I visited a server-hall operator whose racks put 40 Gb/s switch ports above servers with 10 Gb/s ports. They want a passive copper breakout cable: one QSFP+ plug, four SFP+ plugs, 1 m tip to tip, 100,000 a year.

**Ports, fixed by SFF-8436/8661 and INF-8074/SFF-8432**
- QSFP+: body 18.35 x 8.5 mm, 52.4 mm deep; card 16.4 mm wide. Side flaps of the cage catch shoulders 33.8 mm behind the tip. Outside, the housing may be 20 mm long, 3.4 mm higher and 1.6 mm lower than the body.
- SFP+: body 13.55 x 8.55 mm, 47.5 mm deep, in a 14 x 8.95 mm cage. The cage's tongue drops over a catch 2.65 mm wide and 0.65 mm high, 45 mm behind the tip. Ports sit 14.25 mm apart.
- Pairs: 100 ohms, within 10.

**Use**
- A technician unplugs any plug by hand, with its neighbours in place. Unlatching takes 15 N at most.
- The cabinet door closes 80 mm in front of the cages, with the cables turned aside.
- Latches hold 125 N (QSFP+) and 90 N (SFP+). Any leg survives a 90 N tug.
- Plugging in pushes the cards with up to 60 and 18 N. Unlatched plugs pull out with up to 30 and 12.5 N.
- Dry indoor air, 0 to 70 °C. Plastics that we shape ourselves are rated V-0.
- The whole set weighs 250 g at most, since it hangs on the ports.

**Money and maker**
The buyer compares us with other cable houses, so factory cost should stay under 15 dollars. A contract cable assembler builds it. Its tools may have two side slides at most, and its benches are manned by hand, with no time for fitting or adjusting.

**Design reasoning**

## What the two ports leave free

The standards fix the outside of each plug inside its cage. My freedom is the inside, the part behind the cage, and the cable.

- The QSFP+ card leaves (18.35 − 16.4) / 2 = 0.975 mm per side for wall and play.
- SFP+ neighbours stand 14.25 − 13.55 = 0.7 mm apart. No finger fits between them.
- The worst loads are 125 and 90 N on the latches, 90 N on a leg, and 60 N on the QSFP+ card.
- One set has five plugs, four of them small, so each small-plug piece is made at least 400,000 times a year.

| Question | Chosen | Weighed | Why it loses |
|---|---|---|---|
| Splitting the lanes | four cables straight out of the large plug, two by two | one trunk and a splitter | another housing and another joint for eight pairs, against the cost aim |
| | | four cables in a row | 4 x 4.2 = 16.8 mm wide; 0.78 mm per side is left for screws and release |
| Unlatching | pull tab behind the cable boot | swinging bail | fingers must reach in between plugs 0.7 mm apart |
| SFP+ catch | fixed post; the cage's tongue is lifted off | post that sinks | 90 N would run through a small pivot |
| Housing | cast zinc | milled aluminium | 14 housing pieces a set, 1.4 million a year, each cut singly |
| | | plated plastic | the post bears 90 / (2.65 x 0.65) = 52 MPa, which leaves common plastics little margin |
| Closing | hooks at the nose, two screws at the rear | four corner screws | no screw fits beside the card |

## Four cables through one plug

Each leg is one bought 4.2 mm cable with two shielded 30 AWG pairs, one to send and one to receive. Two by two they make an 8.4 mm square. The boot's flange round them is 10.8 mm high. It fits the rear of the shell, which is 11.9 + 1.4 = 13.3 mm high.

The cable may bend to five diameters, 21 mm. That sets how short the boots must be if the door is to close.

## Shells round a card that fills them

The QSFP+ shells part 2.9 mm above the underside. The lower one hooks over teeth at the nose, swings shut through 4° and takes two M2 screws. The SFP+ shells part at 4.2 mm. Two cast dowels set the belly shell, which carries the latch post, to the top shell, which locates the card.

Cast ribs in notches of the card edges take the plugging force, so it stays off the solder.

## Letting go of two different catches

**QSFP+.** A stamped slider has two arms joined by a bridge over the rear. Pulled back 1.8 mm, its raised tips reach from 33.2 to 34.0 mm, across the shoulders at 33.8 mm. They push the flaps out to the shoulders' chamfers. Toes in slots of the lower shell then stop the slider, and the same pull draws the plug out.

**SFP+.** A forked strip straddles the post. Over 2.5 mm of travel its heels climb 20° ramps and it rocks by about 5°. The tips, 11.9 mm from the pivot, rise 11.9 x tan 5° = 1.0 mm, against a post of 0.65 mm. I estimate that 0.3 mm is left once play is taken up.

**One spring for both.** It has 0.22 mm wire, 1.6 mm outside diameter and 14 active coils: 70,000 x 0.22⁴ / (8 x 1.38³ x 14) = 0.56 N/mm. Two per plug, compressed 2 mm at rest, give 2.2 N. They give 4.2 N at the end of the QSFP+ stroke and 5.0 N at the end of the SFP+ stroke. Each set uses ten, a million a year of one part.

## Keeping a tug off the solder

Boots are moulded onto the jackets, with a flange shut into a groove of both shells. The SFP+ flange bears on about 29 mm², so 90 N gives 3 MPa. Its neck has π/4 x (5.5² − 4.2²) = 9.9 mm², or 9 MPa if the cable itself carried nothing. Inside the SFP+ plugs, the pairs sag and are about 0.8 mm longer than a straight run.

Copper tape over the folded braid is squeezed by the shells, which joins the screen to the housing. On the SFP+ plugs a thin sprung band carries the screen on to the cage.

## Pieces and processes

| Piece | Material | Process and what it asks |
|---|---|---|
| Shells, latch covers | zinc, nickel plated | die casting: draft, cored thick places, two side slides at most; screw threads tapped in the QSFP+ upper and SFP+ top shells |
| QSFP+ slider | stainless 304, 0.5 mm | progressive die: formed flat, then the arms folded down |
| SFP+ slider | spring steel 301, 0.4 mm | progressive die: bends of four thicknesses, across the grain; then a bonded dry-film lubricant all over, cured before the tab is moulded on |
| EMI band | spring steel 301, 0.05 mm | progressive die: fingers bowed flat, then wrapped |
| Pull tabs | TPU, V-0, 55 Shore D | moulded over the slider tails, keyed through 1.4 mm holes |
| Boots | TPU, V-0 | moulded over the cables; steel shuts on the jackets |
| Cards | FR4, 1.0 mm | etched, gold fingers, notched edges; identity memory and DC blocks, which aren't in the model yet |
| Springs | stainless wire | coiled |

Bought: cable, ISO 7046 screws (M2 x 8 and M1.6 x 10), copper tape, UV resin and lane markers.

## Order on the bench

1. Mould the tabs onto the sliders.
2. Cut the cables, thread on the markers, bed the four QSFP+ ends in hot melt, mould the boots and wind the tape.
3. Solder the cards, cover the joints with resin and write the memories.
4. QSFP+: put slider, springs and the card with its cables into the upper shell. Hook in the lower shell, swing it shut and drive two screws.
5. SFP+: put the card with its cable into the top shell, swing the belly shell on and spring the band round. Pass the tab's loop over the plug, grease the ramps, and lay in slider and springs. Two screws hold cover and shells together.
6. Test wiring, loss and latches.

## Check against the brief

| Target | Verdict |
|---|---|
| 1 m tip to tip | met, by the cut length: 1000 − 60 − 43.5 = 896.5 mm of jacket per leg |
| Port sizes | met: 18.35 x 8.5 x 52.4 and 13.55 x 8.55 x 47.5 mm; QSFP+ card 16.4 mm wide; catches 33.8 and 45 mm behind the tips |
| QSFP+ housing outside the cage | met in length, 19.0 of 20 mm, and below, 1.4 of 1.6 mm. Not shown above: 3.4 of 3.4 mm leaves nothing for casting tolerance or the slider's 0.1 mm play, so the hump must come down by the tolerance and the slider's bridge by both |
| Neighbours stay in | met at the SFP+ ports: no piece outside the cage is wider than 13.55 mm. To be tested at the QSFP+ port, where the tab is 18.4 mm wide |
| Door at 80 mm | met: the QSFP+ tab reaches 66.6 mm, 68.4 mm when pulled; its cables, turned down away from the tab, stay within 64.4 mm |
| Unlatching, 15 N | to be tested; estimate for SFP+ 7 to 10 N, greased; missed there on bare dry metal, at 29 to 53 N; not yet known with the dry film alone |
| Latches, 125 and 90 N | to be tested |
| 90 N on a leg | to be tested |
| Plugging and withdrawal forces | to be tested |
| 100 ohm pairs | to be tested; estimate on the cards 100 to 105 |
| 0 to 70 °C | to be tested; the cable is rated 80 °C, hot melt and grease must be chosen to suit |
| V-0 | grades specified; to be tested at the moulded thickness |
| 250 g | to be tested; estimate 200 g |
| Two side slides, no fitting | met: the hooks and teeth of the QSFP+ shells open to the two sides, one slide each; no bench step trims or sets a piece |
| 15 dollars | not costed, and the assembler must price it before release; served by leaving out a splitter, casting the shells and sharing one spring |

Two weak spots I don't accept:

- The SFP+ release depends on its lubrication. On bare dry metal I expect 29 to 53 N, and it can lock when pulled askew. So the SFP+ slider carries a bonded dry-film lubricant under the grease. Whether the film is enough by itself isn't shown: before release, samples without grease must still let go below 15 N after repeated pulls, straight and askew.
- The band's fingers stand 0.30 mm proud. A plug pushed hard against one cage wall leaves 0.45 mm at the other, and contact there is lost. Either the fingers must be bowed higher than that gap, or an emissions test must show that the other walls screen enough.

Weak spots I accept:
- The tongue clears the post by only about 0.3 mm.
- One damaged leg means replacing the whole cable.

design.py (build123d, millimetres) builds the pieces and their assembly, and ends with product, the parts list, where each made piece names the folder of its shop programs. Its other words: bodies: what moves as one, the first standing still; joins: how the copies of a body hold; joints: a tree, each at 0 in the pose drawn; stops: copies that meet at the end of a range; loops: pins that close a linkage; springs: their two ends; cables: drawn only; order: each copy with the way it comes from, and how far; show: about six seconds of the product at work; along: threaded on before the wire is fixed; flexes: a piece that bends as the hinge; yearly: how many are made in a year; spec: the ratings, loads, sizes and flows of such a product; tools: tool points with their payload. Part 1 of 2:

FILE: design.py
"""QSFP+ to 4 x SFP+ passive copper breakout cable, 1 m.

In each plug x runs across, y from the tip to the cable, z up from the lower face of the part that enters the cage.
The QSFP+ plug (Q_) lies top up, the SFP+ plugs (S_) belly up. Side outlines are (y, z) or (y, z, corner radius).
"""
import math

from build123d import *


SIDES, LEGS = (1, -1), range(1, 5)
DRAFT, CORNER, EDGE, PLAY, ROOM = 2, 0.5, 0.3, 0.05, 0.15  # PLAY in joints, ROOM beside what slides
Q_STROKE, S_STROKE, KEY_HOLE_D = 1.8, 2.5, 1.4  # of the sliders; the holes that key their tabs on
SPRING_D, SPRING_WIRE, SPRING_FITTED, SPRING_FREE, SPRING_SEAT = 1.6, 0.22, 6.8, 8.8, 1.8
CABLE_D, MARKER_L = 4.2, 5
WRAP_T, SQUEEZE, SADDLE_RELIEF = 0.3, 0.1, 0.2  # copper tape over the folded braid: each shell presses it in, and it bulges sideways
TAPE_T = WRAP_T - SQUEEZE  # drawn as squeezed, without the bulge
PAIR_W, PAIR_H, CONDUCTOR_D, BARE, DRAIN, RESIN_T = 1.6, 0.8, 0.26, 2, 1.2, 1.1  # 30 AWG twinax pair on its pads
SCREW_RIM = 0.3  # of the ISO 7046 heads, which are 1.0 (M1.6) and 1.2 (M2) high
CARD_T, CARD_BEVEL, FINGER_PITCH = 1.0, 0.3, 0.8
NOTCH_L, NOTCH_DEEP, RIB_L, RIB_W, RIB_R = 2.4, 0.9, 2.3, 0.8, 0.4  # a rib in each edge of a card takes the mating force

# QSFP+ plug: section, stop face, latch shoulders and card to SFF-8436 and SFF-8661
Q_W, Q_H, Q_INSERT, Q_STOP, Q_SHOULDER = 18.35, 8.5, 52.4, 4.2, 33.8
Q_CARD_W, Q_CARD_Y, Q_CARD_Z = 16.4, 1.7, 2.25
Q_LEAD = 0.4  # chamfer of the shoulders: a cage flap that is lifted so near to the side slides off
Q_CARD_END, Q_NOTCH_Y, Q_PADS_Y, Q_PADS_X = 28, 15, 24.5, (5.4, 3.0)
Q_BOWS = [((1, 2), (-4.5, 1.5)), ((5.5, 1.5), (-5, 5)), ((2.5, 6), (0.5, 4.5)),
          ((-2.5, 2.5), (-4.5, 3.5))]  # x, z halfway of each lane's transmit and receive pair: they pass each other, and lie slack
# Shells
Q_END, Q_TOP, Q_BOTTOM, Q_SEAM, Q_ROOF, Q_AXIS = 71.4, 11.9, -1.4, 2.9, 5.3, 5.1
Q_HUMP_Y, Q_HUMP_R, Q_BULGE_Y = 57.5, 6, (53.8, 55.4)
Q_RECESS_W, Q_RECESS_DEEP, Q_KEY_W, Q_KEY_L = 16.4, 1.5, 1.0, 20.5
Q_POST_Y, Q_GUARD_W, Q_GUARD_T = 7.6, 13.8, 0.65
Q_HOOK_Y, Q_HOOK_END, Q_HOOK_Z = 9.5, 10.4, 4.1  # the lower shell hooks over a tooth of the upper one, and is swung shut about it
Q_SWING, Q_SWING_ROOM = 4, 0.25  # its angle, and the relief ahead of the hook
Q_SCREW_X, Q_SCREW_Y, Q_SCREW_D, Q_SCREW_L, Q_SCREW_HEAD, Q_TAP_DEEP = 6.5, 63.3, 2, 8, 3.8, 5
Q_ROOMS = [(7.1, 5.2, 30, 6.2, 0.8), (6.3, 5.2, 25, 7.7, 0.8), (6.8, 22, 49, 7.7, 0.8), (5.9, 45, 61, 7.7, 0.8),
           (5.9, 55.6, 61, 10.3, -0.4), (6.3, 66, 68.6, 10.6, -0.5)]  # half width, from, to, ceiling, floor
# Cable bundle and boot
Q_BUNDLE, Q_BUNDLE_R, Q_BUNDLE_Y, Q_BOOT, Q_BOOT_R, Q_BOOT_END = 2 * CABLE_D, CABLE_D / 2, 60, 10.2, 3, 89.5
Q_TAPE, Q_FLANGE, Q_FLANGE_W, Q_FLANGE_H, Q_FILLER = (60.5, 65.5), (66.2, 68.4), 12, 10.8, 7
# Slider
Q_T, Q_TIP_X, Q_ARM_X, Q_DIP_X, Q_TAIL_X, Q_ARM_TOP = 0.5, 8.9, 8.75, 7.8, 8.2, 7.3  # the arms lie under the shell's sides, clear of the cage
Q_TIP_Y, Q_EAR_Y, Q_EAR_END, Q_LUG_Y, Q_LUG_ROOT, Q_BRIDGE_Y, Q_TAIL_END = 31.4, Q_SHOULDER + 0.1, 38.4, 51.7, 52.7, 67.8, 77
Q_TOE_END, Q_TOE_Z, Q_TOE_LEAD = 35.3, 0.3, 0.25  # a toe in a slot of the lower shell keeps each arm from spreading, and takes the pull
Q_ARM = [(Q_TIP_X, Q_TIP_Y), (Q_TIP_X, 32.2), (Q_DIP_X, 33.5), (Q_DIP_X, 35.6), (Q_ARM_X, 37.8),
         (Q_ARM_X, 72), (Q_TAIL_X, 73.2), (Q_TAIL_X, Q_TAIL_END)]  # middle line in plan: ramp, dip for the cage's flap, arm, tail
Q_ARM_SIDE = [(Q_TIP_Y, 3.1), (Q_EAR_Y, 3.1), (Q_EAR_Y, Q_TOE_Z), (Q_TOE_END, Q_TOE_Z), (Q_TOE_END, 1.5), (Q_EAR_END, 1.5), (Q_EAR_END, 2.1),
              (49.3, 2.1), (49.3, 4.3), (Q_LUG_ROOT, 4.3), (Q_LUG_ROOT, 1.3), (Q_END, 1.3), (Q_END, 2.2), (Q_TAIL_END, 2.2),
              (Q_TAIL_END, 10), (Q_END, 10), (Q_END, Q_TOP - 2 * Q_T), (Q_BRIDGE_Y, Q_TOP - 2 * Q_T),
              (Q_BRIDGE_Y, Q_ARM_TOP), (Q_EAR_Y, Q_ARM_TOP), (Q_EAR_Y, 5.6), (Q_TIP_Y, 5.6)]
Q_LUG, Q_LUG_Z = [(Q_ARM_X, Q_LUG_ROOT), (Q_ARM_X, Q_LUG_Y), (6.75, Q_LUG_Y)], (2.1, 3.7)
Q_SPRING_X, Q_SPRING_Y, Q_SPRING_Z, Q_KEY_HOLES = 7.5, Q_LUG_Y + Q_T / 2, Q_SEAM + 0.3, [(75.3, 4.4), (75.3, 8.0)]
Q_PLAY = 0.1  # at each side of the slider
Q_ARM_SEAT, Q_DIP_SEAT, Q_ARM_ROOF = Q_ARM_X - Q_T / 2 - Q_PLAY, Q_DIP_X - Q_T / 2 - PLAY, Q_ARM_TOP + Q_PLAY
Q_CHANNELS = [(Q_ARM_SEAT, Q_SHOULDER, Q_TAIL_END, 2.0, Q_ARM_ROOF), (Q_ARM_SEAT, Q_LUG_ROOT - 0.2, Q_TAIL_END, 1.2, Q_ARM_ROOF),
              (Q_ARM_SEAT, Q_BRIDGE_Y, Q_TAIL_END, 1.2, Q_TOP + 1), (Q_DIP_SEAT, Q_TIP_Y - 0.2, Q_EAR_END, Q_SEAM, 5.8),
              (Q_DIP_SEAT, Q_SHOULDER, 42.2, Q_SEAM, Q_ARM_ROOF), (Q_DIP_SEAT, Q_SHOULDER, Q_EAR_END + Q_STROKE, 1.4, Q_SEAM)]  # floor, y and z from, to
# Pull tab, from its own origin
Q_TAB_AT, Q_TAB_W, Q_TAB_L, Q_RAIL_W, Q_RAIL_H, Q_TAB_R = (0, 73, Q_AXIS), 18.4, 45, 2, 3.2, 13
Q_TAB_LINE = [(0, 5.2), (15.5, 5.2), (25.5, 3.2), (39.5, 7.9), (Q_TAB_L, 7.9)]  # the rails' middle
Q_TAB_PLATE = [(0, 6), (0, -4.1), (5.2, -4.1, 1.8), (7.6, 3.0, 2.5), (13, 4.2), (13, 6)]
Q_GRIP_Y, Q_GRIP_T, Q_RIBS, Q_RIB_R, Q_RIB_PITCH = 34, 1.3, 4, 0.6, 1.7

# SFP+ plug: section, stop, belly opening, latch post and card to INF-8074 and SFF-8432
S_W, S_H, S_INSERT, S_OPEN_L, S_OPEN_W = 13.55, 8.55, 47.5, 10.4, 11.9
S_CATCH, S_POST_W, S_POST_L, S_POST_H = 45, 2.65, 2.6, 0.65
S_TONGUE_W, S_CARD_Y, S_CARD_Z = 9.2, 3.2, S_H - 2.25 - CARD_T
S_CARD_W, S_CARD_END, S_NOTCH_Y, S_PADS_Y, S_PADS_X = 10.8, 29, 17, 25.5, 2.4
# Shells and latch cover
S_END, S_TOP, S_BOTTOM, S_AXIS, S_WALL, S_LID = 57, 10.4, -0.7, 4.2, 0.8, 8.65
S_CHEEK = [(5, S_H, 4), (0.2, 6.1, 1.2)]
S_NOSE_SEAM = [(6.2, 0), (6.2, 2.6, 1), (10.5, 2.6, 1), (12, S_AXIS, 1)]
S_OPEN_END = [(S_OPEN_L - 0.5, 0), (S_OPEN_L, S_H - 0.4), (S_OPEN_L + 0.7, S_H)]  # rear wall of the opening, with its chamfer
S_LABEL_Y, S_LABEL_Z, S_LABEL_DEEP = (11.5, 33.5), (1.3, 7.1), 0.1
S_SCREW_X, S_SCREW_Y, S_SCREW_D, S_SCREW_L, S_SCREW_HEAD = 4.8, 54.2, 1.6, 10, 3.0
S_LEDGE_X, S_RAIL_X, S_RAILS, S_HOOK_Y, S_HOOK_TOP = 4.65, 5.45, [(14.5, 19.5), (26, 28)], (4.9, 7), 1.7
S_PIN_X, S_PIN_Y, S_PIN_D, S_PIN_H, S_PIN_TAPER, S_PIN_PLAY = 4.7, 47.2, 1.6, 1, 10, 0.03  # cast dowels set the latch post to the card
S_TOP_ROOMS = [(S_LEDGE_X, 4, 33), (5.8, 7.6, 14), (5.8, 20, 25.5), (5.8, 28.5, 45)]  # half width, from, to
S_BELLY_ROOMS = [(S_LEDGE_X, 9, 36, S_H - S_WALL), (5.6, 29, 45, 6.4)]  # half width, from, to, ceiling
# Boot
S_JACKET_Y, S_TAPE, S_FLANGE, S_NECK, S_SLACK = 43.5, (44.3, 49.3), (49.6, 51.8), 5.5, 2  # the pairs sag, so that a pull stays off the solder
S_BOOT, S_BOOT_TIP, S_BOOT_FLAT, S_TAPER_Y, S_BOOT_END = 8, 5.9, 2.7, 62, 82
S_SLOTS, S_SLOT_Y, S_SLOT_W, S_SLOT_PITCH, S_SLOT_WEB = 7, 62.6, 0.9, 2.3, 1.8
# Slider: as it is drawn back its heels climb ramps, it rocks in the cover's mouth, and its tips lift the cage's tongue beside the post
S_T, S_SLIDER_W, S_FLOOR, S_FORK_W, S_ROOT, S_TAIL_END = 0.4, 6, 8.1, 3, 48, 61.4
S_WINGS, S_WINGS_W, S_MIDDLE, S_TINE_R, S_ROCK = (48.4, 50.1), 8.5, S_H - S_T / 2, 4 * S_T, 5.5
S_TINE = [(42.6, 8.35), (44.05, 6.9), (46.55, S_MIDDLE), (S_TAIL_END, S_MIDDLE)]  # middle line: tip, heel, knee, tail
S_GROOVE_Y, S_GROOVE_Z, S_RAMP_Y, S_RAMP_ANGLE, S_HEEL = 42.3, 7.05, 44.45, 20, (45, 7.25)  # ramps and tines take a dab of grease
S_RAMP_END, S_CREST_R = S_RAMP_Y + (S_FLOOR - S_GROOVE_Z) / math.tan(math.radians(S_RAMP_ANGLE)), 1  # the heels end on the ramps' round crests
S_RAMP = [(S_GROOVE_Y, S_TOP), (S_GROOVE_Y, S_GROOVE_Z), (S_RAMP_Y, S_GROOVE_Z), (S_RAMP_END, S_FLOOR, S_CREST_R), (S_ROOT, S_FLOOR), (S_ROOT, S_TOP)]
S_STOP, S_ROOF_RISE, S_CAM_RISE = S_WINGS[1] + S_STROKE, 0.95, 0.6  # the cover's stop, and its rise over the slider and over the wings
S_SPRING_X, S_SPRING_Y, S_SPRING_Z, S_KEY_HOLES = 1.3, 49.4, 8.5, [(-1.4, 59.7), (1.4, 59.7)]
S_TANG_W, S_TANG_L, S_SEAT_END = 0.5, 0.7, S_SPRING_Y + SPRING_FITTED  # a tang at each end of its window holds a spring in
# Pull tab, from its own origin
S_TAB_AT, S_TAB_W, S_TAB_L, S_ARM, S_ARM_W, S_TAB_R = (0, 57.6, S_H), 12.6, 43.5, 1.4, 1.8, 7
S_TAB_LINE = [(0, 0.5), (8, 0.5), (20.5, -S_H), (S_TAB_L, -S_H)]  # the arms' middle
S_YOKE_W, S_YOKE_L, S_YOKE_UNDER, S_PAD_Y, S_RIBS, S_RIB_R, S_RIB_PITCH = 10.2, 6.6, 1, 27.5, 10, 0.45, 1.4
# EMI band
BAND_T, BAND_SEAT, BAND_R, BAND_Y, BAND_GAP, BAND_FINGER, BAND_PITCH, BAND_BOW_R = 0.05, 0.2, 0.4, 37.4, 6.6, 1.8, 2.4, 1
BAND_TUCK, BAND_GROOVE_W, BAND_PRELOAD = 0.8, 0.5, 6  # its ends hook into grooves; degrees that its corners are bent further than they sit
BAND_X, BAND_Z = S_W / 2 - BAND_SEAT, S_H / 2 - BAND_SEAT  # the collar's middle line, drawn half its thickness into the seat that it grips
BAND_WRAP = [(BAND_X, -BAND_Z), (BAND_X, BAND_Z), (BAND_GAP / 2, BAND_Z), (BAND_GAP / 2, BAND_Z - BAND_TUCK)]
BAND_BOW = [(41.9, 0), (42.3, 0), (44.9, 0.5), (47.3, 0)]  # a finger's middle line: y, rise; the 14 x 8.95 cage presses it in by 0.1 or more
BAND_SLOT_W, BAND_SLOT_L, BAND_SLOT_X, BAND_SLOT_Y = 0.9, 2.8, 4.8, 40

S_ROW_X, S_PITCH, Q_AT = -21.2, 14.45, (-220, 28, -Q_BOTTOM)
COIL_AT, COIL_RADII, COIL_TURN, COIL_PITCH = (-129, 158), (81, 62), -5, 4.5
COIL_PLACES = [(0, 0), (-0.3, 0.5), *[(n / 2, 1) for n in range(7)], (3.3, 0.5), *[(n / 2, 0) for n in range(6, 0, -1)]]  # out, up
CROSSING = [(184, 0, 1.5), *[(168 - 14 * n, n, 3) for n in range(9)], (30, 8, 0.5)]  # angle, places moved, drawn in
TURNS = [*CROSSING, *[(a, 8, 0) for a in range(-8, -153, -36)], *[(a - 360, moved + 8, drawn) for a, moved, drawn in CROSSING]]
LAY = [(12, 1, -1, (-39.5, 151, 2.3), (-38.5, 116, 4)), (6, 1, 1, (-34.5, 149, 5.5), (-27.5, 116, 4.9)),
       (10, -1, -1, (-30.5, 156, 2.4), (-17, 116, 4.9)), (8, -1, 1, (-21.5, 157, 4), (-6.5, 116, 4.9))]  # place in coil, right and up in bundle, marker, run-in


def profile(points):
    with BuildSketch() as face:
        Polygon(*[p[:2] for p in points], align=None)
        for p in (p for p in points if len(p) == 3):
            fillet(face.vertices().sort_by_distance(p[:2])[0], p[2])
    return face.sketch


def strip(line, t, r):
    """The section of a strip, t thick, along a middle line that is bent with inside radius r."""
    with BuildSketch() as section:
        with BuildLine():
            FilletPolyline(*line, radius=r + t / 2)
        trace(line_width=t)
    return section.sketch


def prism(outline, x0, x1=None):
    """A side outline (points or a sketch) from x0 to x1, or x0 to each side."""
    x0, x1 = (-x0, x0) if x1 is None else (x0, x1)
    with BuildPart() as body:
        with BuildSketch(Plane.YZ.offset(x0)):
            add(profile(outline) if isinstance(outline, list) else outline)
        extrude(amount=x1 - x0, dir=(1, 0, 0))
    return body.part


def block(x0, x1, y0, y1, z0, z1):
    return prism([(y0, z0), (y1, z0), (y1, z1), (y0, z1)], x0, x1)


def lengthwise(outline, y0, y1):
    """A cross section (x, z; points or a sketch) from y0 to y1."""
    with BuildPart() as body:
        with BuildSketch(Plane.XZ.offset(-y0)):
            add(profile(outline) if isinstance(outline, list) else outline)
        extrude(amount=y1 - y0, dir=(0, 1, 0))
    return body.part


def upright(outline, z0, z1):
    """An outline in plan from z0 to z1."""
    with BuildPart() as body:
        with BuildSketch(Plane.XY.offset(z0)):
            add(profile(outline))
        extrude(amount=z1 - z0, dir=(0, 0, 1))
    return body.part


def rod(width, r, y0, y1, z=0, height=None):
    """A rounded square along y; round if r is half the width."""
    with BuildPart() as body:
        with BuildSketch(Plane.XZ.offset(-y1)), Locations((0, z)):
            Circle(r) if math.isclose(2 * r, width) else RectangleRounded(width, height or width, r)
        extrude(amount=y1 - y0)
    return body.part


def pocket(half, y0, y1, mouth, floor, r=CORNER, saddle=False, draft=DRAFT):
    """A cored room, drafted from its mouth to its floor. A saddle is rounded along y only."""
    with BuildPart() as room:
        with BuildSketch(Plane.XY.offset(mouth)), Locations((0, (y0 + y1) / 2)):
            Rectangle(2 * half, y1 - y0)
        extrude(amount=abs(floor - mouth), dir=(0, 0, floor - mouth), taper=draft)
        edges = room.edges().filter_by(lambda e: abs(e.center().Z - mouth) > 0.01)
        if r:
            fillet(edges.filter_by(Axis.Y) if saddle else edges, r)
    return room.part


def both(solid):
    return [solid, solid.mirror(Plane.YZ)]


def each_side(x, y):
    return Locations((x, y), (-x, y))


def card_ribs(x0, x1, y, z0, z1):
    """Rounded to clear the routed corners of the card's notches."""
    front, rear = y - RIB_L / 2, y + RIB_L / 2
    return both(upright([(x0, front, RIB_R), (x1, front), (x1, rear), (x0, rear, RIB_R)], z0, z1))


def screw_seat(d, head):
    """Clearance hole and countersink that leave an ISO 7046 head just under the face z = 0."""
    bore, rim, deep = d / 2 + 0.2, head / 2 + 0.15, SCREW_RIM + PLAY - 0.15
    with BuildPart() as seat:
        with BuildSketch(Plane.XZ):
            Polygon((0, 0), (0, -4 * d), (bore, -4 * d), (bore, bore - rim - deep), (rim, -deep), (rim, 0), align=None)
        revolve(axis=Axis.Z)
    return seat.part


# QSFP+ plug
def q_channels():
    """For the slider's arms; their ends are the latch shoulders and the slider's stops."""
    lead = [(Q_W / 2 - Q_LEAD, Q_SHOULDER), (Q_W / 2 + Q_LEAD, Q_SHOULDER - 4 * Q_LEAD), (Q_W / 2 + Q_LEAD, Q_SHOULDER)]
    return [*[block(x, Q_W, *rest) for x, *rest in Q_CHANNELS], upright(lead, Q_CHANNELS[-1][3], Q_ARM_ROOF)]


def q_toe_slot():
    """Both walls lead the toe in; the rear end is the slider's stop."""
    inner, outer, ledge, lead = Q_DIP_SEAT, Q_DIP_X + Q_T / 2 + Q_PLAY, Q_CHANNELS[-1][3], Q_TOE_LEAD
    return lengthwise([(inner, -1), (outer, -1), (outer, ledge - 1.5 * lead), (outer + lead, ledge), (outer + lead, Q_SEAM),
                       (inner - lead, Q_SEAM), (inner, Q_SEAM - 1.5 * lead)], Q_SHOULDER, Q_TOE_END + Q_STROKE)


def q_hook_seat():
    return [(Q_POST_Y, Q_HOOK_Z - PLAY), (Q_HOOK_END, Q_HOOK_Z - PLAY, EDGE), (Q_HOOK_END, Q_ROOF, CORNER), (Q_POST_Y, Q_ROOF)]


def q_key_groove():
    return block(-Q_RECESS_W / 2, Q_KEY_W - Q_RECESS_W / 2, 0, Q_KEY_L, Q_H - Q_RECESS_DEEP, Q_TOP)


def q_rooms(way):
    """All that is cored out of the upper (1) or lower (-1) shell: channels, spring seats, rooms, saddles for tape and boot"""
    end = Q_SPRING_Y + SPRING_FITTED + ROOM * (way < 0)  # the springs bear in the upper shell, where they are fitted
    seat = block(Q_SPRING_X - SPRING_SEAT / 2, Q_W, Q_LUG_Y - 0.5, end, Q_LUG_Z[0] - Q_PLAY, Q_SPRING_Z + SPRING_SEAT / 2)
    mouth = Q_SEAM if way > 0 else Q_AXIS
    return [*[b for cut in (*q_channels(), seat) for b in both(cut)],
            *[pocket(half, y0, y1, Q_SEAM, ceiling if way > 0 else floor) for half, y0, y1, ceiling, floor in Q_ROOMS],
            pocket(Q_BUNDLE / 2 + TAPE_T + SADDLE_RELIEF, Q_BUNDLE_Y, Q_FLANGE[1], mouth, Q_AXIS + way * (Q_BUNDLE / 2 + TAPE_T), Q_BUNDLE_R + TAPE_T, True),
            pocket(Q_BOOT / 2 + 0.2, Q_FLANGE[0] + 1, Q_END + 1, mouth, Q_AXIS + way * Q_BOOT / 2, Q_BOOT_R, True)]

def make_qsfp_upper_shell():
    with BuildPart() as shell:
        with BuildSketch(Plane.YZ):
            with BuildLine():
                nose = [(CORNER, Q_ROOF), (0, Q_ROOF + CORNER), (0.1, Q_H)]
                Polyline((Q_HUMP_Y, Q_TOP), (Q_END, Q_TOP), (Q_END - 0.2, Q_SEAM), (Q_HOOK_Y, Q_SEAM), (Q_HOOK_Y, Q_ROOF), *nose, (Q_INSERT, Q_H))
                RadiusArc((Q_INSERT, Q_H), (Q_HUMP_Y, Q_TOP), Q_HUMP_R)
            make_face()
        extrude(amount=Q_W / 2, both=True)
        fillet(shell.edges().filter_by(lambda e: abs(e.center().X) > 1 and e.bounding_box().min.Z > Q_H - 0.01), EDGE)
        # Recess with the stop face, key groove, seats of the hook and of the slider's bridge
        add([block(-Q_RECESS_W / 2, Q_RECESS_W / 2, -1, Q_STOP, Q_H - Q_RECESS_DEEP, Q_TOP), q_key_groove(), prism(q_hook_seat(), Q_W),
             block(-Q_W, Q_W, Q_BRIDGE_Y, Q_TAIL_END, Q_TOP - Q_T - ROOM, Q_TOP + 1)], mode=Mode.SUBTRACT)
        # Rooms, the card's bay and ribs, tapped holes
        add([*q_rooms(1), pocket(Q_CARD_W / 2 + ROOM, Q_STOP, Q_CARD_END + 1, Q_SEAM, Q_CARD_Z + CARD_T + 0.1, 0)], mode=Mode.SUBTRACT)
        rib = Q_CARD_W / 2 + 2 * PLAY  # under the seam the ribs also centre the lower shell
        add(card_ribs(rib - RIB_W, rib, Q_NOTCH_Y, Q_CARD_Z + 0.2, Q_SEAM) + card_ribs(rib - RIB_W, rib + ROOM, Q_NOTCH_Y, Q_SEAM, Q_ROOF))
        # Round corners under the bends of the slider's bridge
        seat = shell.edges().filter_by(Axis.Y).filter_by_position(Axis.Y, Q_BRIDGE_Y, Q_END)
        fillet(seat.group_by(Axis.Z)[-1], Q_T)
        with Locations((0, 0, Q_SEAM)), each_side(Q_SCREW_X, Q_SCREW_Y):
            Hole(Q_SCREW_D / 2, Q_TAP_DEEP)
    return shell.part


def make_qsfp_lower_shell():
    neck, end, top = Q_HOOK_Y - ROOM, Q_HOOK_END - ROOM, Q_ROOF - PLAY
    hook = [(neck, Q_SEAM), (neck, Q_HOOK_Z), (end, Q_HOOK_Z, EDGE), (end, top, CORNER), (Q_POST_Y + 0.2, top - Q_SWING_ROOM)]
    with BuildPart() as shell:
        add(prism([(Q_POST_Y, 0), (Q_BULGE_Y[0], 0), (Q_BULGE_Y[1], Q_BOTTOM), (Q_END, Q_BOTTOM), (Q_END - 0.1, Q_SEAM), *hook], Q_W / 2))
        fillet(shell.edges().filter_by(lambda e: abs(e.center().X) > 1 and e.bounding_box().max.Z < 0.01), EDGE)
        # Guard under the card
        add(block(-Q_GUARD_W / 2, Q_GUARD_W / 2, Q_CARD_Y, Q_POST_Y + 1, 0, Q_GUARD_T))
        # Rooms, the card's ledge, slots of the slider's toes, screw holes
        add([*q_rooms(-1), pocket(Q_CARD_W / 2 + 0.25, Q_STOP, Q_CARD_END + 1, Q_ROOF, Q_CARD_Z, 0)], mode=Mode.SUBTRACT)
        add(prism([(Q_POST_Y, Q_CARD_Z - Q_SWING_ROOM), (Q_HOOK_END, Q_CARD_Z), (Q_POST_Y, Q_CARD_Z)], Q_CARD_W / 2 + 2 * PLAY), mode=Mode.SUBTRACT)
        add(both(q_toe_slot()) + both(Pos(Q_SCREW_X, Q_SCREW_Y, Q_BOTTOM) * Rot(180, 0, 0) * screw_seat(Q_SCREW_D, Q_SCREW_HEAD)), mode=Mode.SUBTRACT)
    return shell.part


def make_qsfp_slider():
    with BuildPart() as arm:
        extrude(strip(Q_ARM, Q_T, Q_T), Q_TOP, dir=(0, 0, 1))
        add(prism(Q_ARM_SIDE, Q_W), mode=Mode.INTERSECT)
        extrude(Pos(Z=Q_LUG_Z[0]) * strip(Q_LUG, Q_T, Q_T), Q_LUG_Z[1] - Q_LUG_Z[0], dir=(0, 0, 1))
        with BuildSketch(Plane.YZ), Locations(*Q_KEY_HOLES):
            Circle(KEY_HOLE_D / 2)
        extrude(amount=Q_W, mode=Mode.SUBTRACT)
    with BuildPart() as slider:
        top, low = Q_TOP - Q_T / 2, Q_TOP - 3 * Q_T
        bridge = strip([(-Q_ARM_X, low), (-Q_ARM_X, top), (Q_ARM_X, top), (Q_ARM_X, low)], Q_T, Q_T)
        add(lengthwise(bridge, Q_BRIDGE_Y, Q_END))
        add(both(arm.part))
    return slider.part


def make_qsfp_pull_tab():
    x, (_, top), (_, bottom) = (Q_TAB_W - Q_RAIL_W) / 2, *Q_TAB_PLATE[:2]
    with BuildPart() as plate:
        with BuildSketch(Plane.XY.offset(top)), Locations((x, 0)):
            Rectangle(Q_RAIL_W - 0.1, Q_TAB_L)
        extrude(amount=bottom - top, taper=0.6)  # draft
        add(prism(Q_TAB_PLATE, Q_TAB_W), mode=Mode.INTERSECT)
    with BuildPart() as tab:
        with BuildLine() as loop:
            FilletPolyline(*[(s * x, y, z) for s in SIDES for y, z in Q_TAB_LINE[::s]], radius=[Q_TAB_R] * 3 + [1.6] * 2 + [Q_TAB_R] * 3)
        with BuildSketch(Plane.XZ), Locations((x, Q_TAB_LINE[0][1])):
            RectangleRounded(Q_RAIL_W, Q_RAIL_H, CORNER)
        sweep(path=loop.wire())
        add(both(plate.part))
        # Sunk grip with cross ribs
        web = strip([(y, z - 0.4) for y, z in Q_TAB_LINE], Q_GRIP_T, Q_TAB_R)
        add(prism(web, x - 0.5) & block(-x, x, Q_GRIP_Y, Q_TAB_L - 0.5, 0, Q_TOP))
        (y0, z0), (y1, z1) = Q_TAB_LINE[2:4]
        ribs = [Q_GRIP_Y + (n + 0.5) * Q_RIB_PITCH for n in range(Q_RIBS)]
        with Locations(*[(0, y, min(z0 + (y - y0) * (z1 - z0) / (y1 - y0), z1 - 0.2) + 0.1) for y in ribs]):
            Cylinder(Q_RIB_R, 2 * x, rotation=(0, 90, 0))
        add(Pos(Q_TAB_AT).inverse() * make_qsfp_slider(), mode=Mode.SUBTRACT)
    return tab.part


def make_qsfp_boot():
    with BuildPart() as boot:
        add(rod(Q_BOOT, Q_BOOT_R, Q_FLANGE[0], Q_BOOT_END))
        fillet(boot.edges().group_by(Axis.Y)[-1], 0.4)
        add(rod(Q_FLANGE_W, 1, *Q_FLANGE, height=Q_FLANGE_H))
        add(make_cable_bundle(), mode=Mode.SUBTRACT)
    return boot.part


# SFP+ plug
def s_seats(way):
    """In the belly (1) or top (-1) shell: seats of the EMI band and the label; saddles for tape and boot, groove of the flange"""
    with BuildPart() as band:
        add(block(-S_W, S_W, BAND_Y - 0.1, S_INSERT, -1, S_TOP))
        add(rod(S_W - 2 * BAND_SEAT, BAND_R, 0, S_END, S_H / 2, S_H - 2 * BAND_SEAT), mode=Mode.SUBTRACT)
        add(block(-S_SLIDER_W / 2, S_SLIDER_W / 2, 0, S_END, S_AXIS, S_TOP), mode=Mode.SUBTRACT)
    (y0, y1), (z0, z1), saddle = S_LABEL_Y, S_LABEL_Z, CABLE_D / 2 + TAPE_T
    label = prism([(y, z, 0.8) for y, z in ((y0, z0), (y1, z0), (y1, z1), (y0, z1))], S_W / 2 - S_LABEL_DEEP, S_W)
    flange = (S_NECK if way > 0 else S_BOOT) / 2 + PLAY
    return [band.part, *both(label), pocket(saddle + SADDLE_RELIEF, S_JACKET_Y, S_FLANGE[1] - 1, S_AXIS, S_AXIS + way * saddle, saddle, True),
            rod(S_NECK, S_NECK / 2, S_FLANGE[1] - 1, S_END + 1, S_AXIS),
            pocket(S_BOOT / 2 + 0.2, S_FLANGE[0] - ROOM, S_FLANGE[1] + PLAY, S_AXIS, S_AXIS + way * flange)]


def s_spring_seats():
    return both(Pos(X=S_SPRING_X) * rod(SPRING_SEAT, SPRING_SEAT / 2, S_SPRING_Y - 0.2, S_SEAT_END, S_SPRING_Z))


def s_dowels(play=0, deeper=0):
    with BuildPart() as dowels:
        with BuildSketch(Plane.XY.offset(S_AXIS)), each_side(S_PIN_X, S_PIN_Y):
            Circle(S_PIN_D / 2 + play)
        extrude(amount=S_PIN_H + deeper, taper=S_PIN_TAPER)
    return dowels.part


def s_band_groove():
    """For an end of the EMI band; it runs into the tine's groove."""
    wall, top = BAND_GAP / 2 + PLAY, S_H - BAND_SEAT
    floor, inner = top - BAND_TUCK - 0.1, wall - BAND_GROOVE_W
    return lengthwise([(inner + PLAY, floor), (wall, floor), (wall, top - EDGE), (wall + EDGE, top), (wall + EDGE, S_H), (inner, S_H)], BAND_Y - 0.1, S_GROOVE_Y + 0.2)


def make_sfp_top_shell():
    with BuildPart() as shell:
        seam = [(y + PLAY, z - PLAY * (0 < z < S_AXIS), *r) for y, z, *r in S_NOSE_SEAM]
        add(prism([*seam, (S_END - 0.1, S_AXIS), (S_END, S_BOTTOM), (S_INSERT, S_BOTTOM), (S_INSERT, 0)], S_W / 2))
        fillet(shell.edges().filter_by(Axis.Y).filter_by(lambda e: e.center().Z < 0.01), EDGE)
        add(s_seats(-1) + [pocket(*room, S_AXIS, S_WALL + BAND_SEAT / 2) for room in S_TOP_ROOMS], mode=Mode.SUBTRACT)
        # Dowels, hooks over the nose's floor, rails under the card, ribs in its notches, tapped holes
        add(s_dowels())
        add(both(block(S_LEDGE_X, S_RAIL_X, *S_HOOK_Y, S_WALL + PLAY, S_HOOK_TOP)))
        add([b for rail in S_RAILS for b in both(block(S_LEDGE_X, S_RAIL_X, *rail, S_AXIS, S_CARD_Z))])
        add(card_ribs(S_LEDGE_X, S_RAIL_X, S_NOTCH_Y, S_CARD_Z, S_CARD_Z + CARD_T - 0.2))
        with each_side(S_SCREW_X, S_SCREW_Y):
            Hole(S_SCREW_D / 2)
    return shell.part


def make_sfp_belly_shell():
    step, half, wings = S_STOP - ROOM, S_SLIDER_W / 2 + ROOM, S_WINGS_W / 2 + ROOM
    with BuildPart() as shell:
        add(prism([(0, 0), *S_NOSE_SEAM, (S_END - 0.1, S_AXIS), (S_END, S_FLOOR), (step, S_FLOOR), (step, S_H), *S_CHEEK], S_W / 2))
        fillet(shell.edges().filter_by(lambda e: abs(e.center().X) > 1 and e.center().Y < S_OPEN_L and not 0.01 < e.center().Z < S_H - 0.01), EDGE)
        add([*s_seats(1), *s_spring_seats(), *both(s_band_groove()), s_dowels(S_PIN_PLAY, 0.2)], mode=Mode.SUBTRACT)
        # Opening for the host's connector; its cheeks have draft
        add(pocket(S_OPEN_W / 2 + ROOM, -2, S_OPEN_L + 3, S_H, S_WALL, saddle=True, draft=1.5) & prism([(-1, 0), *S_OPEN_END, (-1, S_H)], S_W), mode=Mode.SUBTRACT)
        # Rooms for the card, its parts and the pairs
        add(pocket(S_CARD_W / 2 + 0.3, S_OPEN_L - 1.5, S_CARD_END + 2, 2.5, S_CARD_Z + CARD_T + 0.1, 0.2), mode=Mode.SUBTRACT)
        add([pocket(width, y0, y1, S_AXIS, ceiling) for width, y0, y1, ceiling in S_BELLY_ROOMS], mode=Mode.SUBTRACT)
        # Grooves and ramps of the tines, channel of the slider, notch of its wings
        add(both(block(S_POST_W / 2, half, S_GROOVE_Y, S_END, S_FLOOR, S_TOP)) + both(prism(S_RAMP, S_POST_W / 2, half)), mode=Mode.SUBTRACT)
        add([block(-half, half, S_INSERT, S_END, S_FLOOR, S_TOP), block(-wings, wings, S_WINGS[0], S_END, S_FLOOR, S_TOP)], mode=Mode.SUBTRACT)
        # Latch post, with a lead-in ramp of 23 degrees
        tip = S_CATCH - S_POST_L
        with BuildSketch(Plane.XY.offset(S_H)):
            side = [(0.3, tip), (S_POST_W / 2, S_CATCH - 0.6), (S_POST_W / 2, S_CATCH)]
            Polygon(*side, *[(-x, y) for x, y in side[::-1]], align=None)
        extrude(amount=S_POST_H)
        add(prism([(tip, S_H), (tip + 1.5, S_H + S_POST_H), (tip, S_H + S_POST_H)], S_POST_W), mode=Mode.SUBTRACT)
        # Bumps in the band's slots
        with BuildSketch(Plane.XY.offset(S_H)), each_side(BAND_SLOT_X, BAND_SLOT_Y):
            SlotOverall(BAND_SLOT_L - 2 * ROOM, BAND_SLOT_W - 2 * ROOM, rotation=90)
        extrude(amount=-BAND_SEAT)
        with each_side(S_SCREW_X, S_SCREW_Y):
            Hole(S_SCREW_D / 2 + 0.2)
    return shell.part


def make_sfp_latch_cover():
    with BuildPart() as cover:
        add(prism([(S_INSERT, S_LID), (S_STOP, S_LID), (S_STOP, S_FLOOR), (S_END, S_FLOOR), (S_END, S_TOP), (S_INSERT, S_TOP)], S_W / 2))
        fillet(cover.edges().group_by(Axis.Z)[-1], 0.4)
        # Slider channel, with room to rock; slopes that press the wings down as the slider returns
        add(prism([(S_INSERT, S_FLOOR), (S_END, S_FLOOR), (S_END, S_LID), (S_INSERT, S_LID + S_ROOF_RISE)], S_SLIDER_W / 2 + ROOM), mode=Mode.SUBTRACT)
        add(prism([(S_WINGS[0], S_LID), (S_STOP, S_LID), (S_STOP, S_LID + S_CAM_RISE), (S_WINGS[0] + S_STROKE, S_LID + S_CAM_RISE)], S_WINGS_W / 2 + ROOM), mode=Mode.SUBTRACT)
        # Spring seats, with a lead-in that draws each spring off its window's end
        lead = prism([(S_SEAT_END, S_LID), (S_SEAT_END + EDGE, S_LID), (S_SEAT_END, S_LID + EDGE)], S_SPRING_X - SPRING_SEAT / 2, S_SPRING_X + SPRING_SEAT / 2)
        add(s_spring_seats() + both(lead), mode=Mode.SUBTRACT)
        add(both(Pos(S_SCREW_X, S_SCREW_Y, S_TOP) * screw_seat(S_SCREW_D, S_SCREW_HEAD)), mode=Mode.SUBTRACT)
    return cover.part


def sfp_slider_plan(tip):
    """The slider from above, with its tines ending at y = tip: fork, wings, spring windows with tangs, key holes."""
    length = SPRING_FITTED + 0.1
    with BuildSketch() as plan:
        with Locations((0, (tip + S_TAIL_END) / 2)):
            Rectangle(S_SLIDER_W, S_TAIL_END - tip)
        with Locations((0, sum(S_WINGS) / 2)):
            RectangleRounded(S_WINGS_W, S_WINGS[1] - S_WINGS[0], 0.2)
        with Locations((0, S_ROOT / 2)):
            RectangleRounded(S_FORK_W, S_ROOT, 0.6, mode=Mode.SUBTRACT)
        with each_side(S_SPRING_X, S_SPRING_Y + length / 2):
            RectangleRounded(SPRING_SEAT, length, 0.15, mode=Mode.SUBTRACT)
            with Locations((0, length / 2), (0, -length / 2)):
                SlotOverall(2 * S_TANG_L, S_TANG_W, rotation=90)
        with Locations(*S_KEY_HOLES):
            Circle(KEY_HOLE_D / 2, mode=Mode.SUBTRACT)
    return plan.sketch


def make_sfp_slider():
    with BuildPart() as slider:
        add(prism(strip(S_TINE, S_T, S_TINE_R), S_WINGS_W))
        extrude(sfp_slider_plan(S_TINE[0][0] - 1), S_TOP, dir=(0, 0, 1), mode=Mode.INTERSECT)
    return slider.part

def make_sfp_pull_tab():
    half, window = S_TAB_W / 2, S_TAB_W / 2 - S_ARM_W
    yoke = profile([(0, -S_YOKE_UNDER), (S_TAIL_END - S_TAB_AT[1] + 0.3, ROOM - S_YOKE_UNDER), (S_YOKE_L + 1, 0.2), (0, 0.2)])
    with BuildPart() as tab:
        add(prism(strip(S_TAB_LINE, S_ARM, S_TAB_R) + yoke, half))
        with BuildSketch(Plane.XY.offset(-S_TOP)):
            side = [(S_YOKE_W / 2, 0), (half, S_YOKE_L - 1), (half, S_TAB_L, 1.5)]
            add(profile([*side, *[(-x, *rest) for x, *rest in side[::-1]]]))
            add(profile([(-window, S_YOKE_L, 4), (window, S_YOKE_L, 4), (window, S_PAD_Y, 1.5), (-window, S_PAD_Y, 1.5)]), mode=Mode.SUBTRACT)
        extrude(amount=2 * S_TOP, mode=Mode.INTERSECT)
        with Locations(*[(0, S_PAD_Y + (n + 1) * S_RIB_PITCH, S_TAB_LINE[-1][1] + S_ARM / 2 - 0.1) for n in range(S_RIBS)]):
            Cylinder(S_RIB_R, 2 * window, rotation=(0, 90, 0))
        add(Pos(S_TAB_AT).inverse() * make_sfp_slider(), mode=Mode.SUBTRACT)
    return tab.part


def make_sfp_emi_band():
    x, z = BAND_X, BAND_Z
    finger = prism(strip(BAND_BOW, BAND_T, BAND_BOW_R), BAND_FINGER / 2)
    with BuildPart() as band:
        collar = strip([(-u, v) for u, v in BAND_WRAP[::-1]] + BAND_WRAP, BAND_T, BAND_R)
        add(lengthwise(collar, BAND_Y, BAND_BOW[0][0]))
        for turn, reach, places in ((0, z, (-2, 2)), (90, x, (-1, 0, 1)), (180, z, range(-2, 3)), (270, x, (-1, 0, 1))):
            add([Rot(0, turn, 0) * Pos(n * BAND_PITCH, 0, reach) * finger for n in places])
        with BuildSketch(), each_side(BAND_SLOT_X, BAND_SLOT_Y):
            SlotOverall(BAND_SLOT_L, BAND_SLOT_W, rotation=90)
        extrude(amount=S_H, mode=Mode.SUBTRACT)
    return band.part


def make_sfp_boot():
    shoulder = S_END + 0.1
    with BuildPart() as boot:
        with BuildSketch():
            add(profile([(0, S_FLANGE[0]), (S_NECK / 2, S_FLANGE[0]), (S_NECK / 2, shoulder), (S_BOOT / 2, shoulder),
                         (S_BOOT / 2, S_TAPER_Y), (S_BOOT_TIP / 2, S_BOOT_END, EDGE), (0, S_BOOT_END)]))
        revolve(axis=Axis.Y)
        add(rod(S_BOOT, 1, *S_FLANGE, (S_NECK - S_BOOT) / 4, (S_NECK + S_BOOT) / 2))  # cut short under the springs
        # Flat under the tab's yoke; slots above and below, and at the sides between them
        end = S_TAB_AT[1] + S_YOKE_L + S_STROKE
        add(prism([(S_END, S_BOOT_FLAT), (end, S_BOOT_FLAT), (end + 4, S_BOOT / 2 + 0.2), (S_END, S_BOOT / 2 + 0.2)], S_BOOT), mode=Mode.SUBTRACT)
        slots = both(block(S_SLOT_WEB / 2, S_BOOT, -S_SLOT_W / 2, S_SLOT_W / 2, -S_BOOT, S_BOOT))
        add([Pos(Y=S_SLOT_Y + n * S_SLOT_PITCH) * Rot(0, 90 * (n + 1), 0) * slot for n in range(S_SLOTS) for slot in slots], mode=Mode.SUBTRACT)
        add(make_cable_end(), mode=Mode.SUBTRACT)
    return boot.part


# Cards and spring
def card(width, length, notch_y, tongue=None):
    with BuildPart() as board:
        with BuildSketch():
            Rectangle(width, length, align=(Align.CENTER, Align.MIN))
            with each_side(width / 2, notch_y):
                RectangleRounded(2 * NOTCH_DEEP, NOTCH_L, CORNER, mode=Mode.SUBTRACT)
            if tongue:
                with each_side(tongue[0] / 2 + 1, 0):
                    RectangleRounded(2, 2 * tongue[1], CORNER, mode=Mode.SUBTRACT)
        extrude(amount=CARD_T)
        chamfer(board.edges().group_by(Axis.Y)[0].filter_by(Axis.X), CARD_BEVEL)
    return board.part


def make_qsfp_card():
    return card(Q_CARD_W, Q_CARD_END - Q_CARD_Y, Q_NOTCH_Y - Q_CARD_Y)


def make_sfp_card():
    return card(S_CARD_W, S_CARD_END - S_CARD_Y, S_NOTCH_Y - S_CARD_Y, (S_TONGUE_W, S_OPEN_L + 1.3 - S_CARD_Y))


def make_spring():
    with BuildPart() as spring:
        with BuildSketch():
            Circle(SPRING_D / 2)
            Circle(SPRING_D / 2 - SPRING_WIRE, mode=Mode.SUBTRACT)
        extrude(amount=SPRING_FITTED)
    return spring.part


# Bought pieces
def screw(d, length, head):
    """ISO 7046 countersunk screw with its top at z = 0; the cross recess is two slots"""
    with BuildPart() as body:
        with BuildSketch(Plane.XZ):
            Polygon((0, 0), (0, -length), (d / 2, -length), (d / 2, (d - head) / 2 - SCREW_RIM), (head / 2, -SCREW_RIM), (head / 2, 0), align=None)
        revolve(axis=Axis.Z)
        for turn in (0, 90):
            add(Rot(0, 0, turn) * prism([(-d / 2, 0), (-0.2, -d / 2), (0.2, -d / 2), (d / 2, 0)], d / 8), mode=Mode.SUBTRACT)
    return body.part


def twinax_pair(x, face, way, pads_y, card_end, *run):
    """One shielded pair, with two conductors and a drain, from the card's face (way 1: upper, -1: lower) to its place in the jacket"""
    z, inward = face + way * PAIR_H / 2, -math.copysign(1, x)
    with BuildPart() as pair:
        for place in ((x, pads_y, z), (x, card_end + 0.5, z), *run):
            with BuildSketch(Plane(place, (1, 0, 0), (0, 1, 0))):
                SlotOverall(PAIR_W, PAIR_H)
        loft(ruled=True)
        for start, end in ((-FINGER_PITCH / 2,) * 2, (0.3, FINGER_PITCH / 2), (0.62, DRAIN)):
            for place in ((x + inward * start, pads_y, z), (x + inward * end, pads_y - BARE, face + way * CONDUCTOR_D / 2)):
                with BuildSketch(Plane(place, (1, 0, 0), (0, 1, 0))):
                    Circle(CONDUCTOR_D / 2)
            loft()
    return pair.part


def make_qsfp_pairs():
    """Leg n carries lane n: its transmit pair goes to the card's right half, its receive pair to the left half of the other face.

    At the far end the transmit pair lands on the SFP card's RD pads, the receive pair on its TD pads, plus to plus.
    """
    with BuildPart() as wires:
        for (x, way), (_, right, up, *_), bows in zip([(x, w) for x in Q_PADS_X for w in SIDES], LAY, Q_BOWS):
            for s, (bow_x, bow_z) in zip(SIDES, bows):
                bow = (bow_x, (Q_CARD_END + Q_BUNDLE_Y) / 2, bow_z)
                jacket = (right * CABLE_D / 2, Q_BUNDLE_Y - 0.5, Q_AXIS + up * (CABLE_D / 2 - s * 0.6))
                add(twinax_pair(s * x, Q_CARD_Z + CARD_T * (s * way > 0), s * way, Q_PADS_Y, Q_CARD_END, bow, jacket))
        add(rod(Q_BUNDLE - 0.2, 2, Q_BUNDLE_Y - 0.5, Q_BUNDLE_Y, Q_AXIS))
    return wires.part


def make_sfp_pairs():
    with BuildPart() as wires:
        for s in SIDES:
            sag, jacket = (s * PAIR_W, (S_CARD_END + S_JACKET_Y) / 2, S_AXIS - S_SLACK), (s * 0.85, S_JACKET_Y - 0.5, S_AXIS)
            add(twinax_pair(s * S_PADS_X, S_CARD_Z, -1, S_PADS_Y, S_CARD_END, sag, jacket))
        add(rod(3.6, 1.8, S_JACKET_Y - 0.5, S_JACKET_Y, S_AXIS))
    return wires.part


def make_cable_bundle():
    """Four jackets, bedded in hot melt that closes the middle and the roots of the grooves against the boot's melt"""
    with BuildSketch() as jackets:
        Rectangle(Q_FILLER, Q_FILLER)
        with GridLocations(CABLE_D, CABLE_D, 2, 2):
            Circle(CABLE_D / 2)
    return lengthwise(jackets.sketch, Q_BUNDLE_Y, Q_BOOT_END + 0.5)


def make_cable_end():
    return rod(CABLE_D, CABLE_D / 2, S_JACKET_Y, S_BOOT_END + 0.5)


def sleeve(width, r, y0, y1):
    """Tape or marker round a cable, with room for its adhesive."""
    return rod(width + 2 * TAPE_T, r + TAPE_T, y0, y1) - rod(width + 0.04, r + 0.02, y0, y1)


def resin(half, pads_y, z, wires):
    """Adhesive over the solder joints"""
    return block(-half, half, pads_y - BARE - 1, pads_y + 2.5, z, z + RESIN_T) - wires


def plug(leg):
    return Pos(S_ROW_X + (leg - 2.5) * S_PITCH, 0, -S_BOTTOM)


def coil(angle, place, drawn_in):
    """A point in the coil. Where its two turns lie together, the upper cables move out and the lower ones in."""
    out, up = COIL_PLACES[place % len(COIL_PLACES)]
    a, b = (r + out * COIL_PITCH - drawn_in for r in COIL_RADII)
    point = Vector(a * math.cos(math.radians(angle)), b * math.sin(math.radians(angle)), CABLE_D / 2 + 0.3 + up * COIL_PITCH)
    return Vector(COIL_AT) + point.rotate(Axis.Z, COIL_TURN)


def route(leg):
    """Points and directions of one cable, from the bundle round the coil to its SFP+ plug; the marker is third from last."""
    first, right, up, *fan = LAY[leg - 1]
    points = [Vector(Q_AT) + (right * CABLE_D / 2, Q_BOOT_END + 0.5, Q_AXIS + up * CABLE_D / 2),
              *[coil(angle, first + moved, drawn_in) for angle, moved, drawn_in in TURNS],
              *map(Vector, fan), plug(leg).position + (0, S_BOOT_END + 0.5, S_AXIS)]
    ways = [((c - b) / (c - b).length ** 2 + (b - a) / (b - a).length ** 2).normalized() for a, b, c in zip(points, points[1:], points[2:])]
    return list(zip(points, [Vector(0, 1, 0), *ways, Vector(0, -1, 0)]))


QSFP, ALONG_Y = Pos(Q_AT), Rot(-90, 0, 0)

if __name__ == "__main__":
    spring, top_shell, belly_shell, cover = make_spring(), make_sfp_top_shell(), make_sfp_belly_shell(), make_sfp_latch_cover()
    slider, tab, band, boot, sfp_card = make_sfp_slider(), make_sfp_pull_tab(), make_sfp_emi_band(), make_sfp_boot(), make_sfp_card()
    qsfp_card, qsfp_pairs, sfp_pairs, cable_end = make_qsfp_card(), make_qsfp_pairs(), make_sfp_pairs(), make_cable_end()
    qsfp_screw, sfp_screw = screw(Q_SCREW_D, Q_SCREW_L, Q_SCREW_HEAD), screw(S_SCREW_D, S_SCREW_L, S_SCREW_HEAD)
    qsfp_tape, sfp_tape = sleeve(Q_BUNDLE, Q_BUNDLE_R, *Q_TAPE), sleeve(CABLE_D, CABLE_D / 2, *S_TAPE)
    marker = sleeve(CABLE_D + 0.1, CABLE_D / 2 + 0.05, -MARKER_L / 2, MARKER_L / 2)
    upper_resin, lower_resin = (resin(6.5, Q_PADS_Y, z, qsfp_pairs) for z in (Q_CARD_Z + CARD_T, Q_CARD_Z - RESIN_T))
    sfp_resin = resin(4.2, S_PADS_Y, S_CARD_Z - RESIN_T, sfp_pairs)
    assembly = Compound(children=[
        QSFP * make_qsfp_upper_shell(),  # QSFP upper shell-1
        QSFP * make_qsfp_lower_shell(),  # QSFP lower shell-1
        QSFP * make_qsfp_slider(),  # QSFP slider-1
        QSFP * Pos(Q_TAB_AT) * make_qsfp_pull_tab(),  # QSFP pull tab-1
        QSFP * Pos(0, Q_CARD_Y, Q_CARD_Z) * qsfp_card,  # QSFP card-1
        QSFP * Pos(Z=Q_AXIS) * make_qsfp_boot(),  # QSFP boot-1
        QSFP * Pos(Z=Q_AXIS) * make_cable_bundle(),  # Cable bundle-1
        QSFP * Pos(Z=Q_AXIS) * qsfp_tape,  # QSFP copper tape-1
        QSFP * qsfp_pairs,  # QSFP pairs-1
        QSFP * upper_resin,  # QSFP upper resin-1
        QSFP * lower_resin,  # QSFP lower resin-1
        *[QSFP * Pos(s * Q_SCREW_X, Q_SCREW_Y, Q_BOTTOM + PLAY) * Rot(180, 0, 0) * qsfp_screw for s in SIDES],  # QSFP screw
        *[QSFP * Pos(s * Q_SPRING_X, Q_SPRING_Y, Q_SPRING_Z) * ALONG_Y * spring for s in SIDES],  # QSFP spring
        *[plug(n) * top_shell for n in LEGS],  # SFP top shell
        *[plug(n) * belly_shell for n in LEGS],  # SFP belly shell
        *[plug(n) * cover for n in LEGS],  # SFP latch cover
        *[plug(n) * slider for n in LEGS],  # SFP slider
        *[plug(n) * Pos(S_TAB_AT) * tab for n in LEGS],  # SFP pull tab
        *[plug(n) * Pos(Z=S_H / 2) * band for n in LEGS],  # SFP EMI band
        *[plug(n) * Pos(0, S_CARD_Y, S_CARD_Z) * sfp_card for n in LEGS],  # SFP card
        *[plug(n) * Pos(Z=S_AXIS) * boot for n in LEGS],  # SFP boot
        *[plug(n) * Pos(Z=S_AXIS) * cable_end for n in LEGS],  # Cable end
        *[plug(n) * Pos(Z=S_AXIS) * sfp_tape for n in LEGS],  # SFP copper tape
        *[plug(n) * sfp_pairs for n in LEGS],  # SFP pairs
        *[plug(n) * sfp_resin for n in LEGS],  # SFP resin
        *[plug(n) * Pos(s * S_SCREW_X, S_SCREW_Y, S_TOP - PLAY) * sfp_screw for n in LEGS for s in SIDES],  # SFP screw
        *[plug(n) * Pos(s * S_SPRING_X, S_SPRING_Y, S_SPRING_Z) * ALONG_Y * spring for n in LEGS for s in SIDES],  # SFP spring
        *[Plane(route(n)[-3][0], z_dir=route(n)[-3][1]).location * Rot(90, 0, 0) * marker for n in LEGS],  # Lane marker
    ])


def at(place, *point):
    return list((place * Pos(*point)).position)


def made(folder, material, finish, **more):
    return {"folder": folder, "material": material, "finish": finish, **more}


def bought(name, material, finish, **more):
    return {"bought": name, "material": material, "finish": finish, **more}


def thread(d, pitch, length, head):
    return [{"male": True, "d": d, "pitch": pitch, "from": [0, 0, (d - head) / 2 - SCREW_RIM], "to": [0, 0, -length]}]


def two(name, n):
    return [f"{name}-{2 * n - 1}", f"{name}-{2 * n}"]


UP, DOWN, PULL = [0, 0, 1], [0, 0, -1], [0, 1, 0]
NICKEL, BLACK, TWINAX = "nickel", "#141414 plastic", "twinax cable, 2 pairs, 30 AWG, 100 ohm, 4.2 mm, 80 C"
# Boots and tabs are moulded in place on their cables and sliders, not slid on
# Each SFP tab's soft loop is stretched over the closed shells onto the cable before its slider is laid in
Q_STEPS = [
    {"group": "QSFP lead", "steps": [
        {"put": ["Cable bundle-1", "QSFP pairs-1"]}, {"put": ["QSFP boot-1"], "from": PULL, "travel": 30},
        {"put": ["QSFP copper tape-1"], "in_place": "wound"}, {"put": ["QSFP card-1"], "from": [0, -1, 0], "travel": 12},
        {"put": ["QSFP upper resin-1", "QSFP lower resin-1"], "in_place": "poured"}]},
    {"group": "QSFP release", "steps": [{"put": ["QSFP slider-1"]}, {"put": ["QSFP pull tab-1"], "from": PULL, "travel": 10}]},
    {"put": ["QSFP upper shell-1"]},
    {"put": ["@QSFP release"], "path": [[0, 3.8, 0], [0, 0, -20]]},
    {"put": two("QSFP spring", 1), "from": DOWN, "travel": 10},
    {"put": ["@QSFP lead"], "from": DOWN, "travel": 20},
    {"put": ["QSFP lower shell-1"], "turn": {"at": at(QSFP, 0, Q_HOOK_Y, Q_HOOK_Z), "axis": [-1, 0, 0], "angle": Q_SWING}, "path": [[0, -1.2, 0], [0, 0, -15]]},
    {"put": two("QSFP screw", 1), "from": DOWN, "travel": 12}]


def sfp_steps(n):
    return [
        {"group": f"SFP lead {n}", "steps": [
            {"put": [f"Cable end-{n}", f"SFP pairs-{n}"]}, {"put": [f"Lane marker-{n}"], "in_place": "threaded"},
            {"put": [f"SFP boot-{n}"], "from": PULL, "travel": 40},
            {"put": [f"SFP copper tape-{n}"], "in_place": "wound"}, {"put": [f"SFP card-{n}"], "from": UP, "travel": 10},
            {"put": [f"SFP resin-{n}"], "in_place": "poured"}]},
        {"group": f"SFP release {n}", "steps": [{"put": [f"SFP slider-{n}"]}, {"put": [f"SFP pull tab-{n}"], "from": PULL, "travel": 10},
                                                {"put": two("SFP spring", n), "from": UP, "travel": 8}]},
        {"group": f"SFP plug {n}", "steps": [
            {"put": [f"SFP top shell-{n}"]},
            {"put": [f"@SFP lead {n}"], "from": UP, "travel": 15},
            {"put": [f"SFP belly shell-{n}"], "turn": {"at": at(plug(n), 0, *S_NOSE_SEAM[0]), "axis": [1, 0, 0], "angle": 8}, "path": [[0, -6, 0], [0, 0, 15]]},
            {"put": [f"SFP EMI band-{n}"], "in_place": "opened"},
            {"put": [f"@SFP release {n}"], "from": UP, "travel": 20},
            {"put": [f"SFP latch cover-{n}"], "from": UP, "travel": 8},
            {"put": two("SFP screw", n), "from": UP, "travel": 14}]},
        {"put": [f"@SFP plug {n}"], "from": UP, "travel": 20}]


product = {
    "name": "QSFP+ to 4 x SFP+ passive copper breakout cable",
    "yearly": 100000,
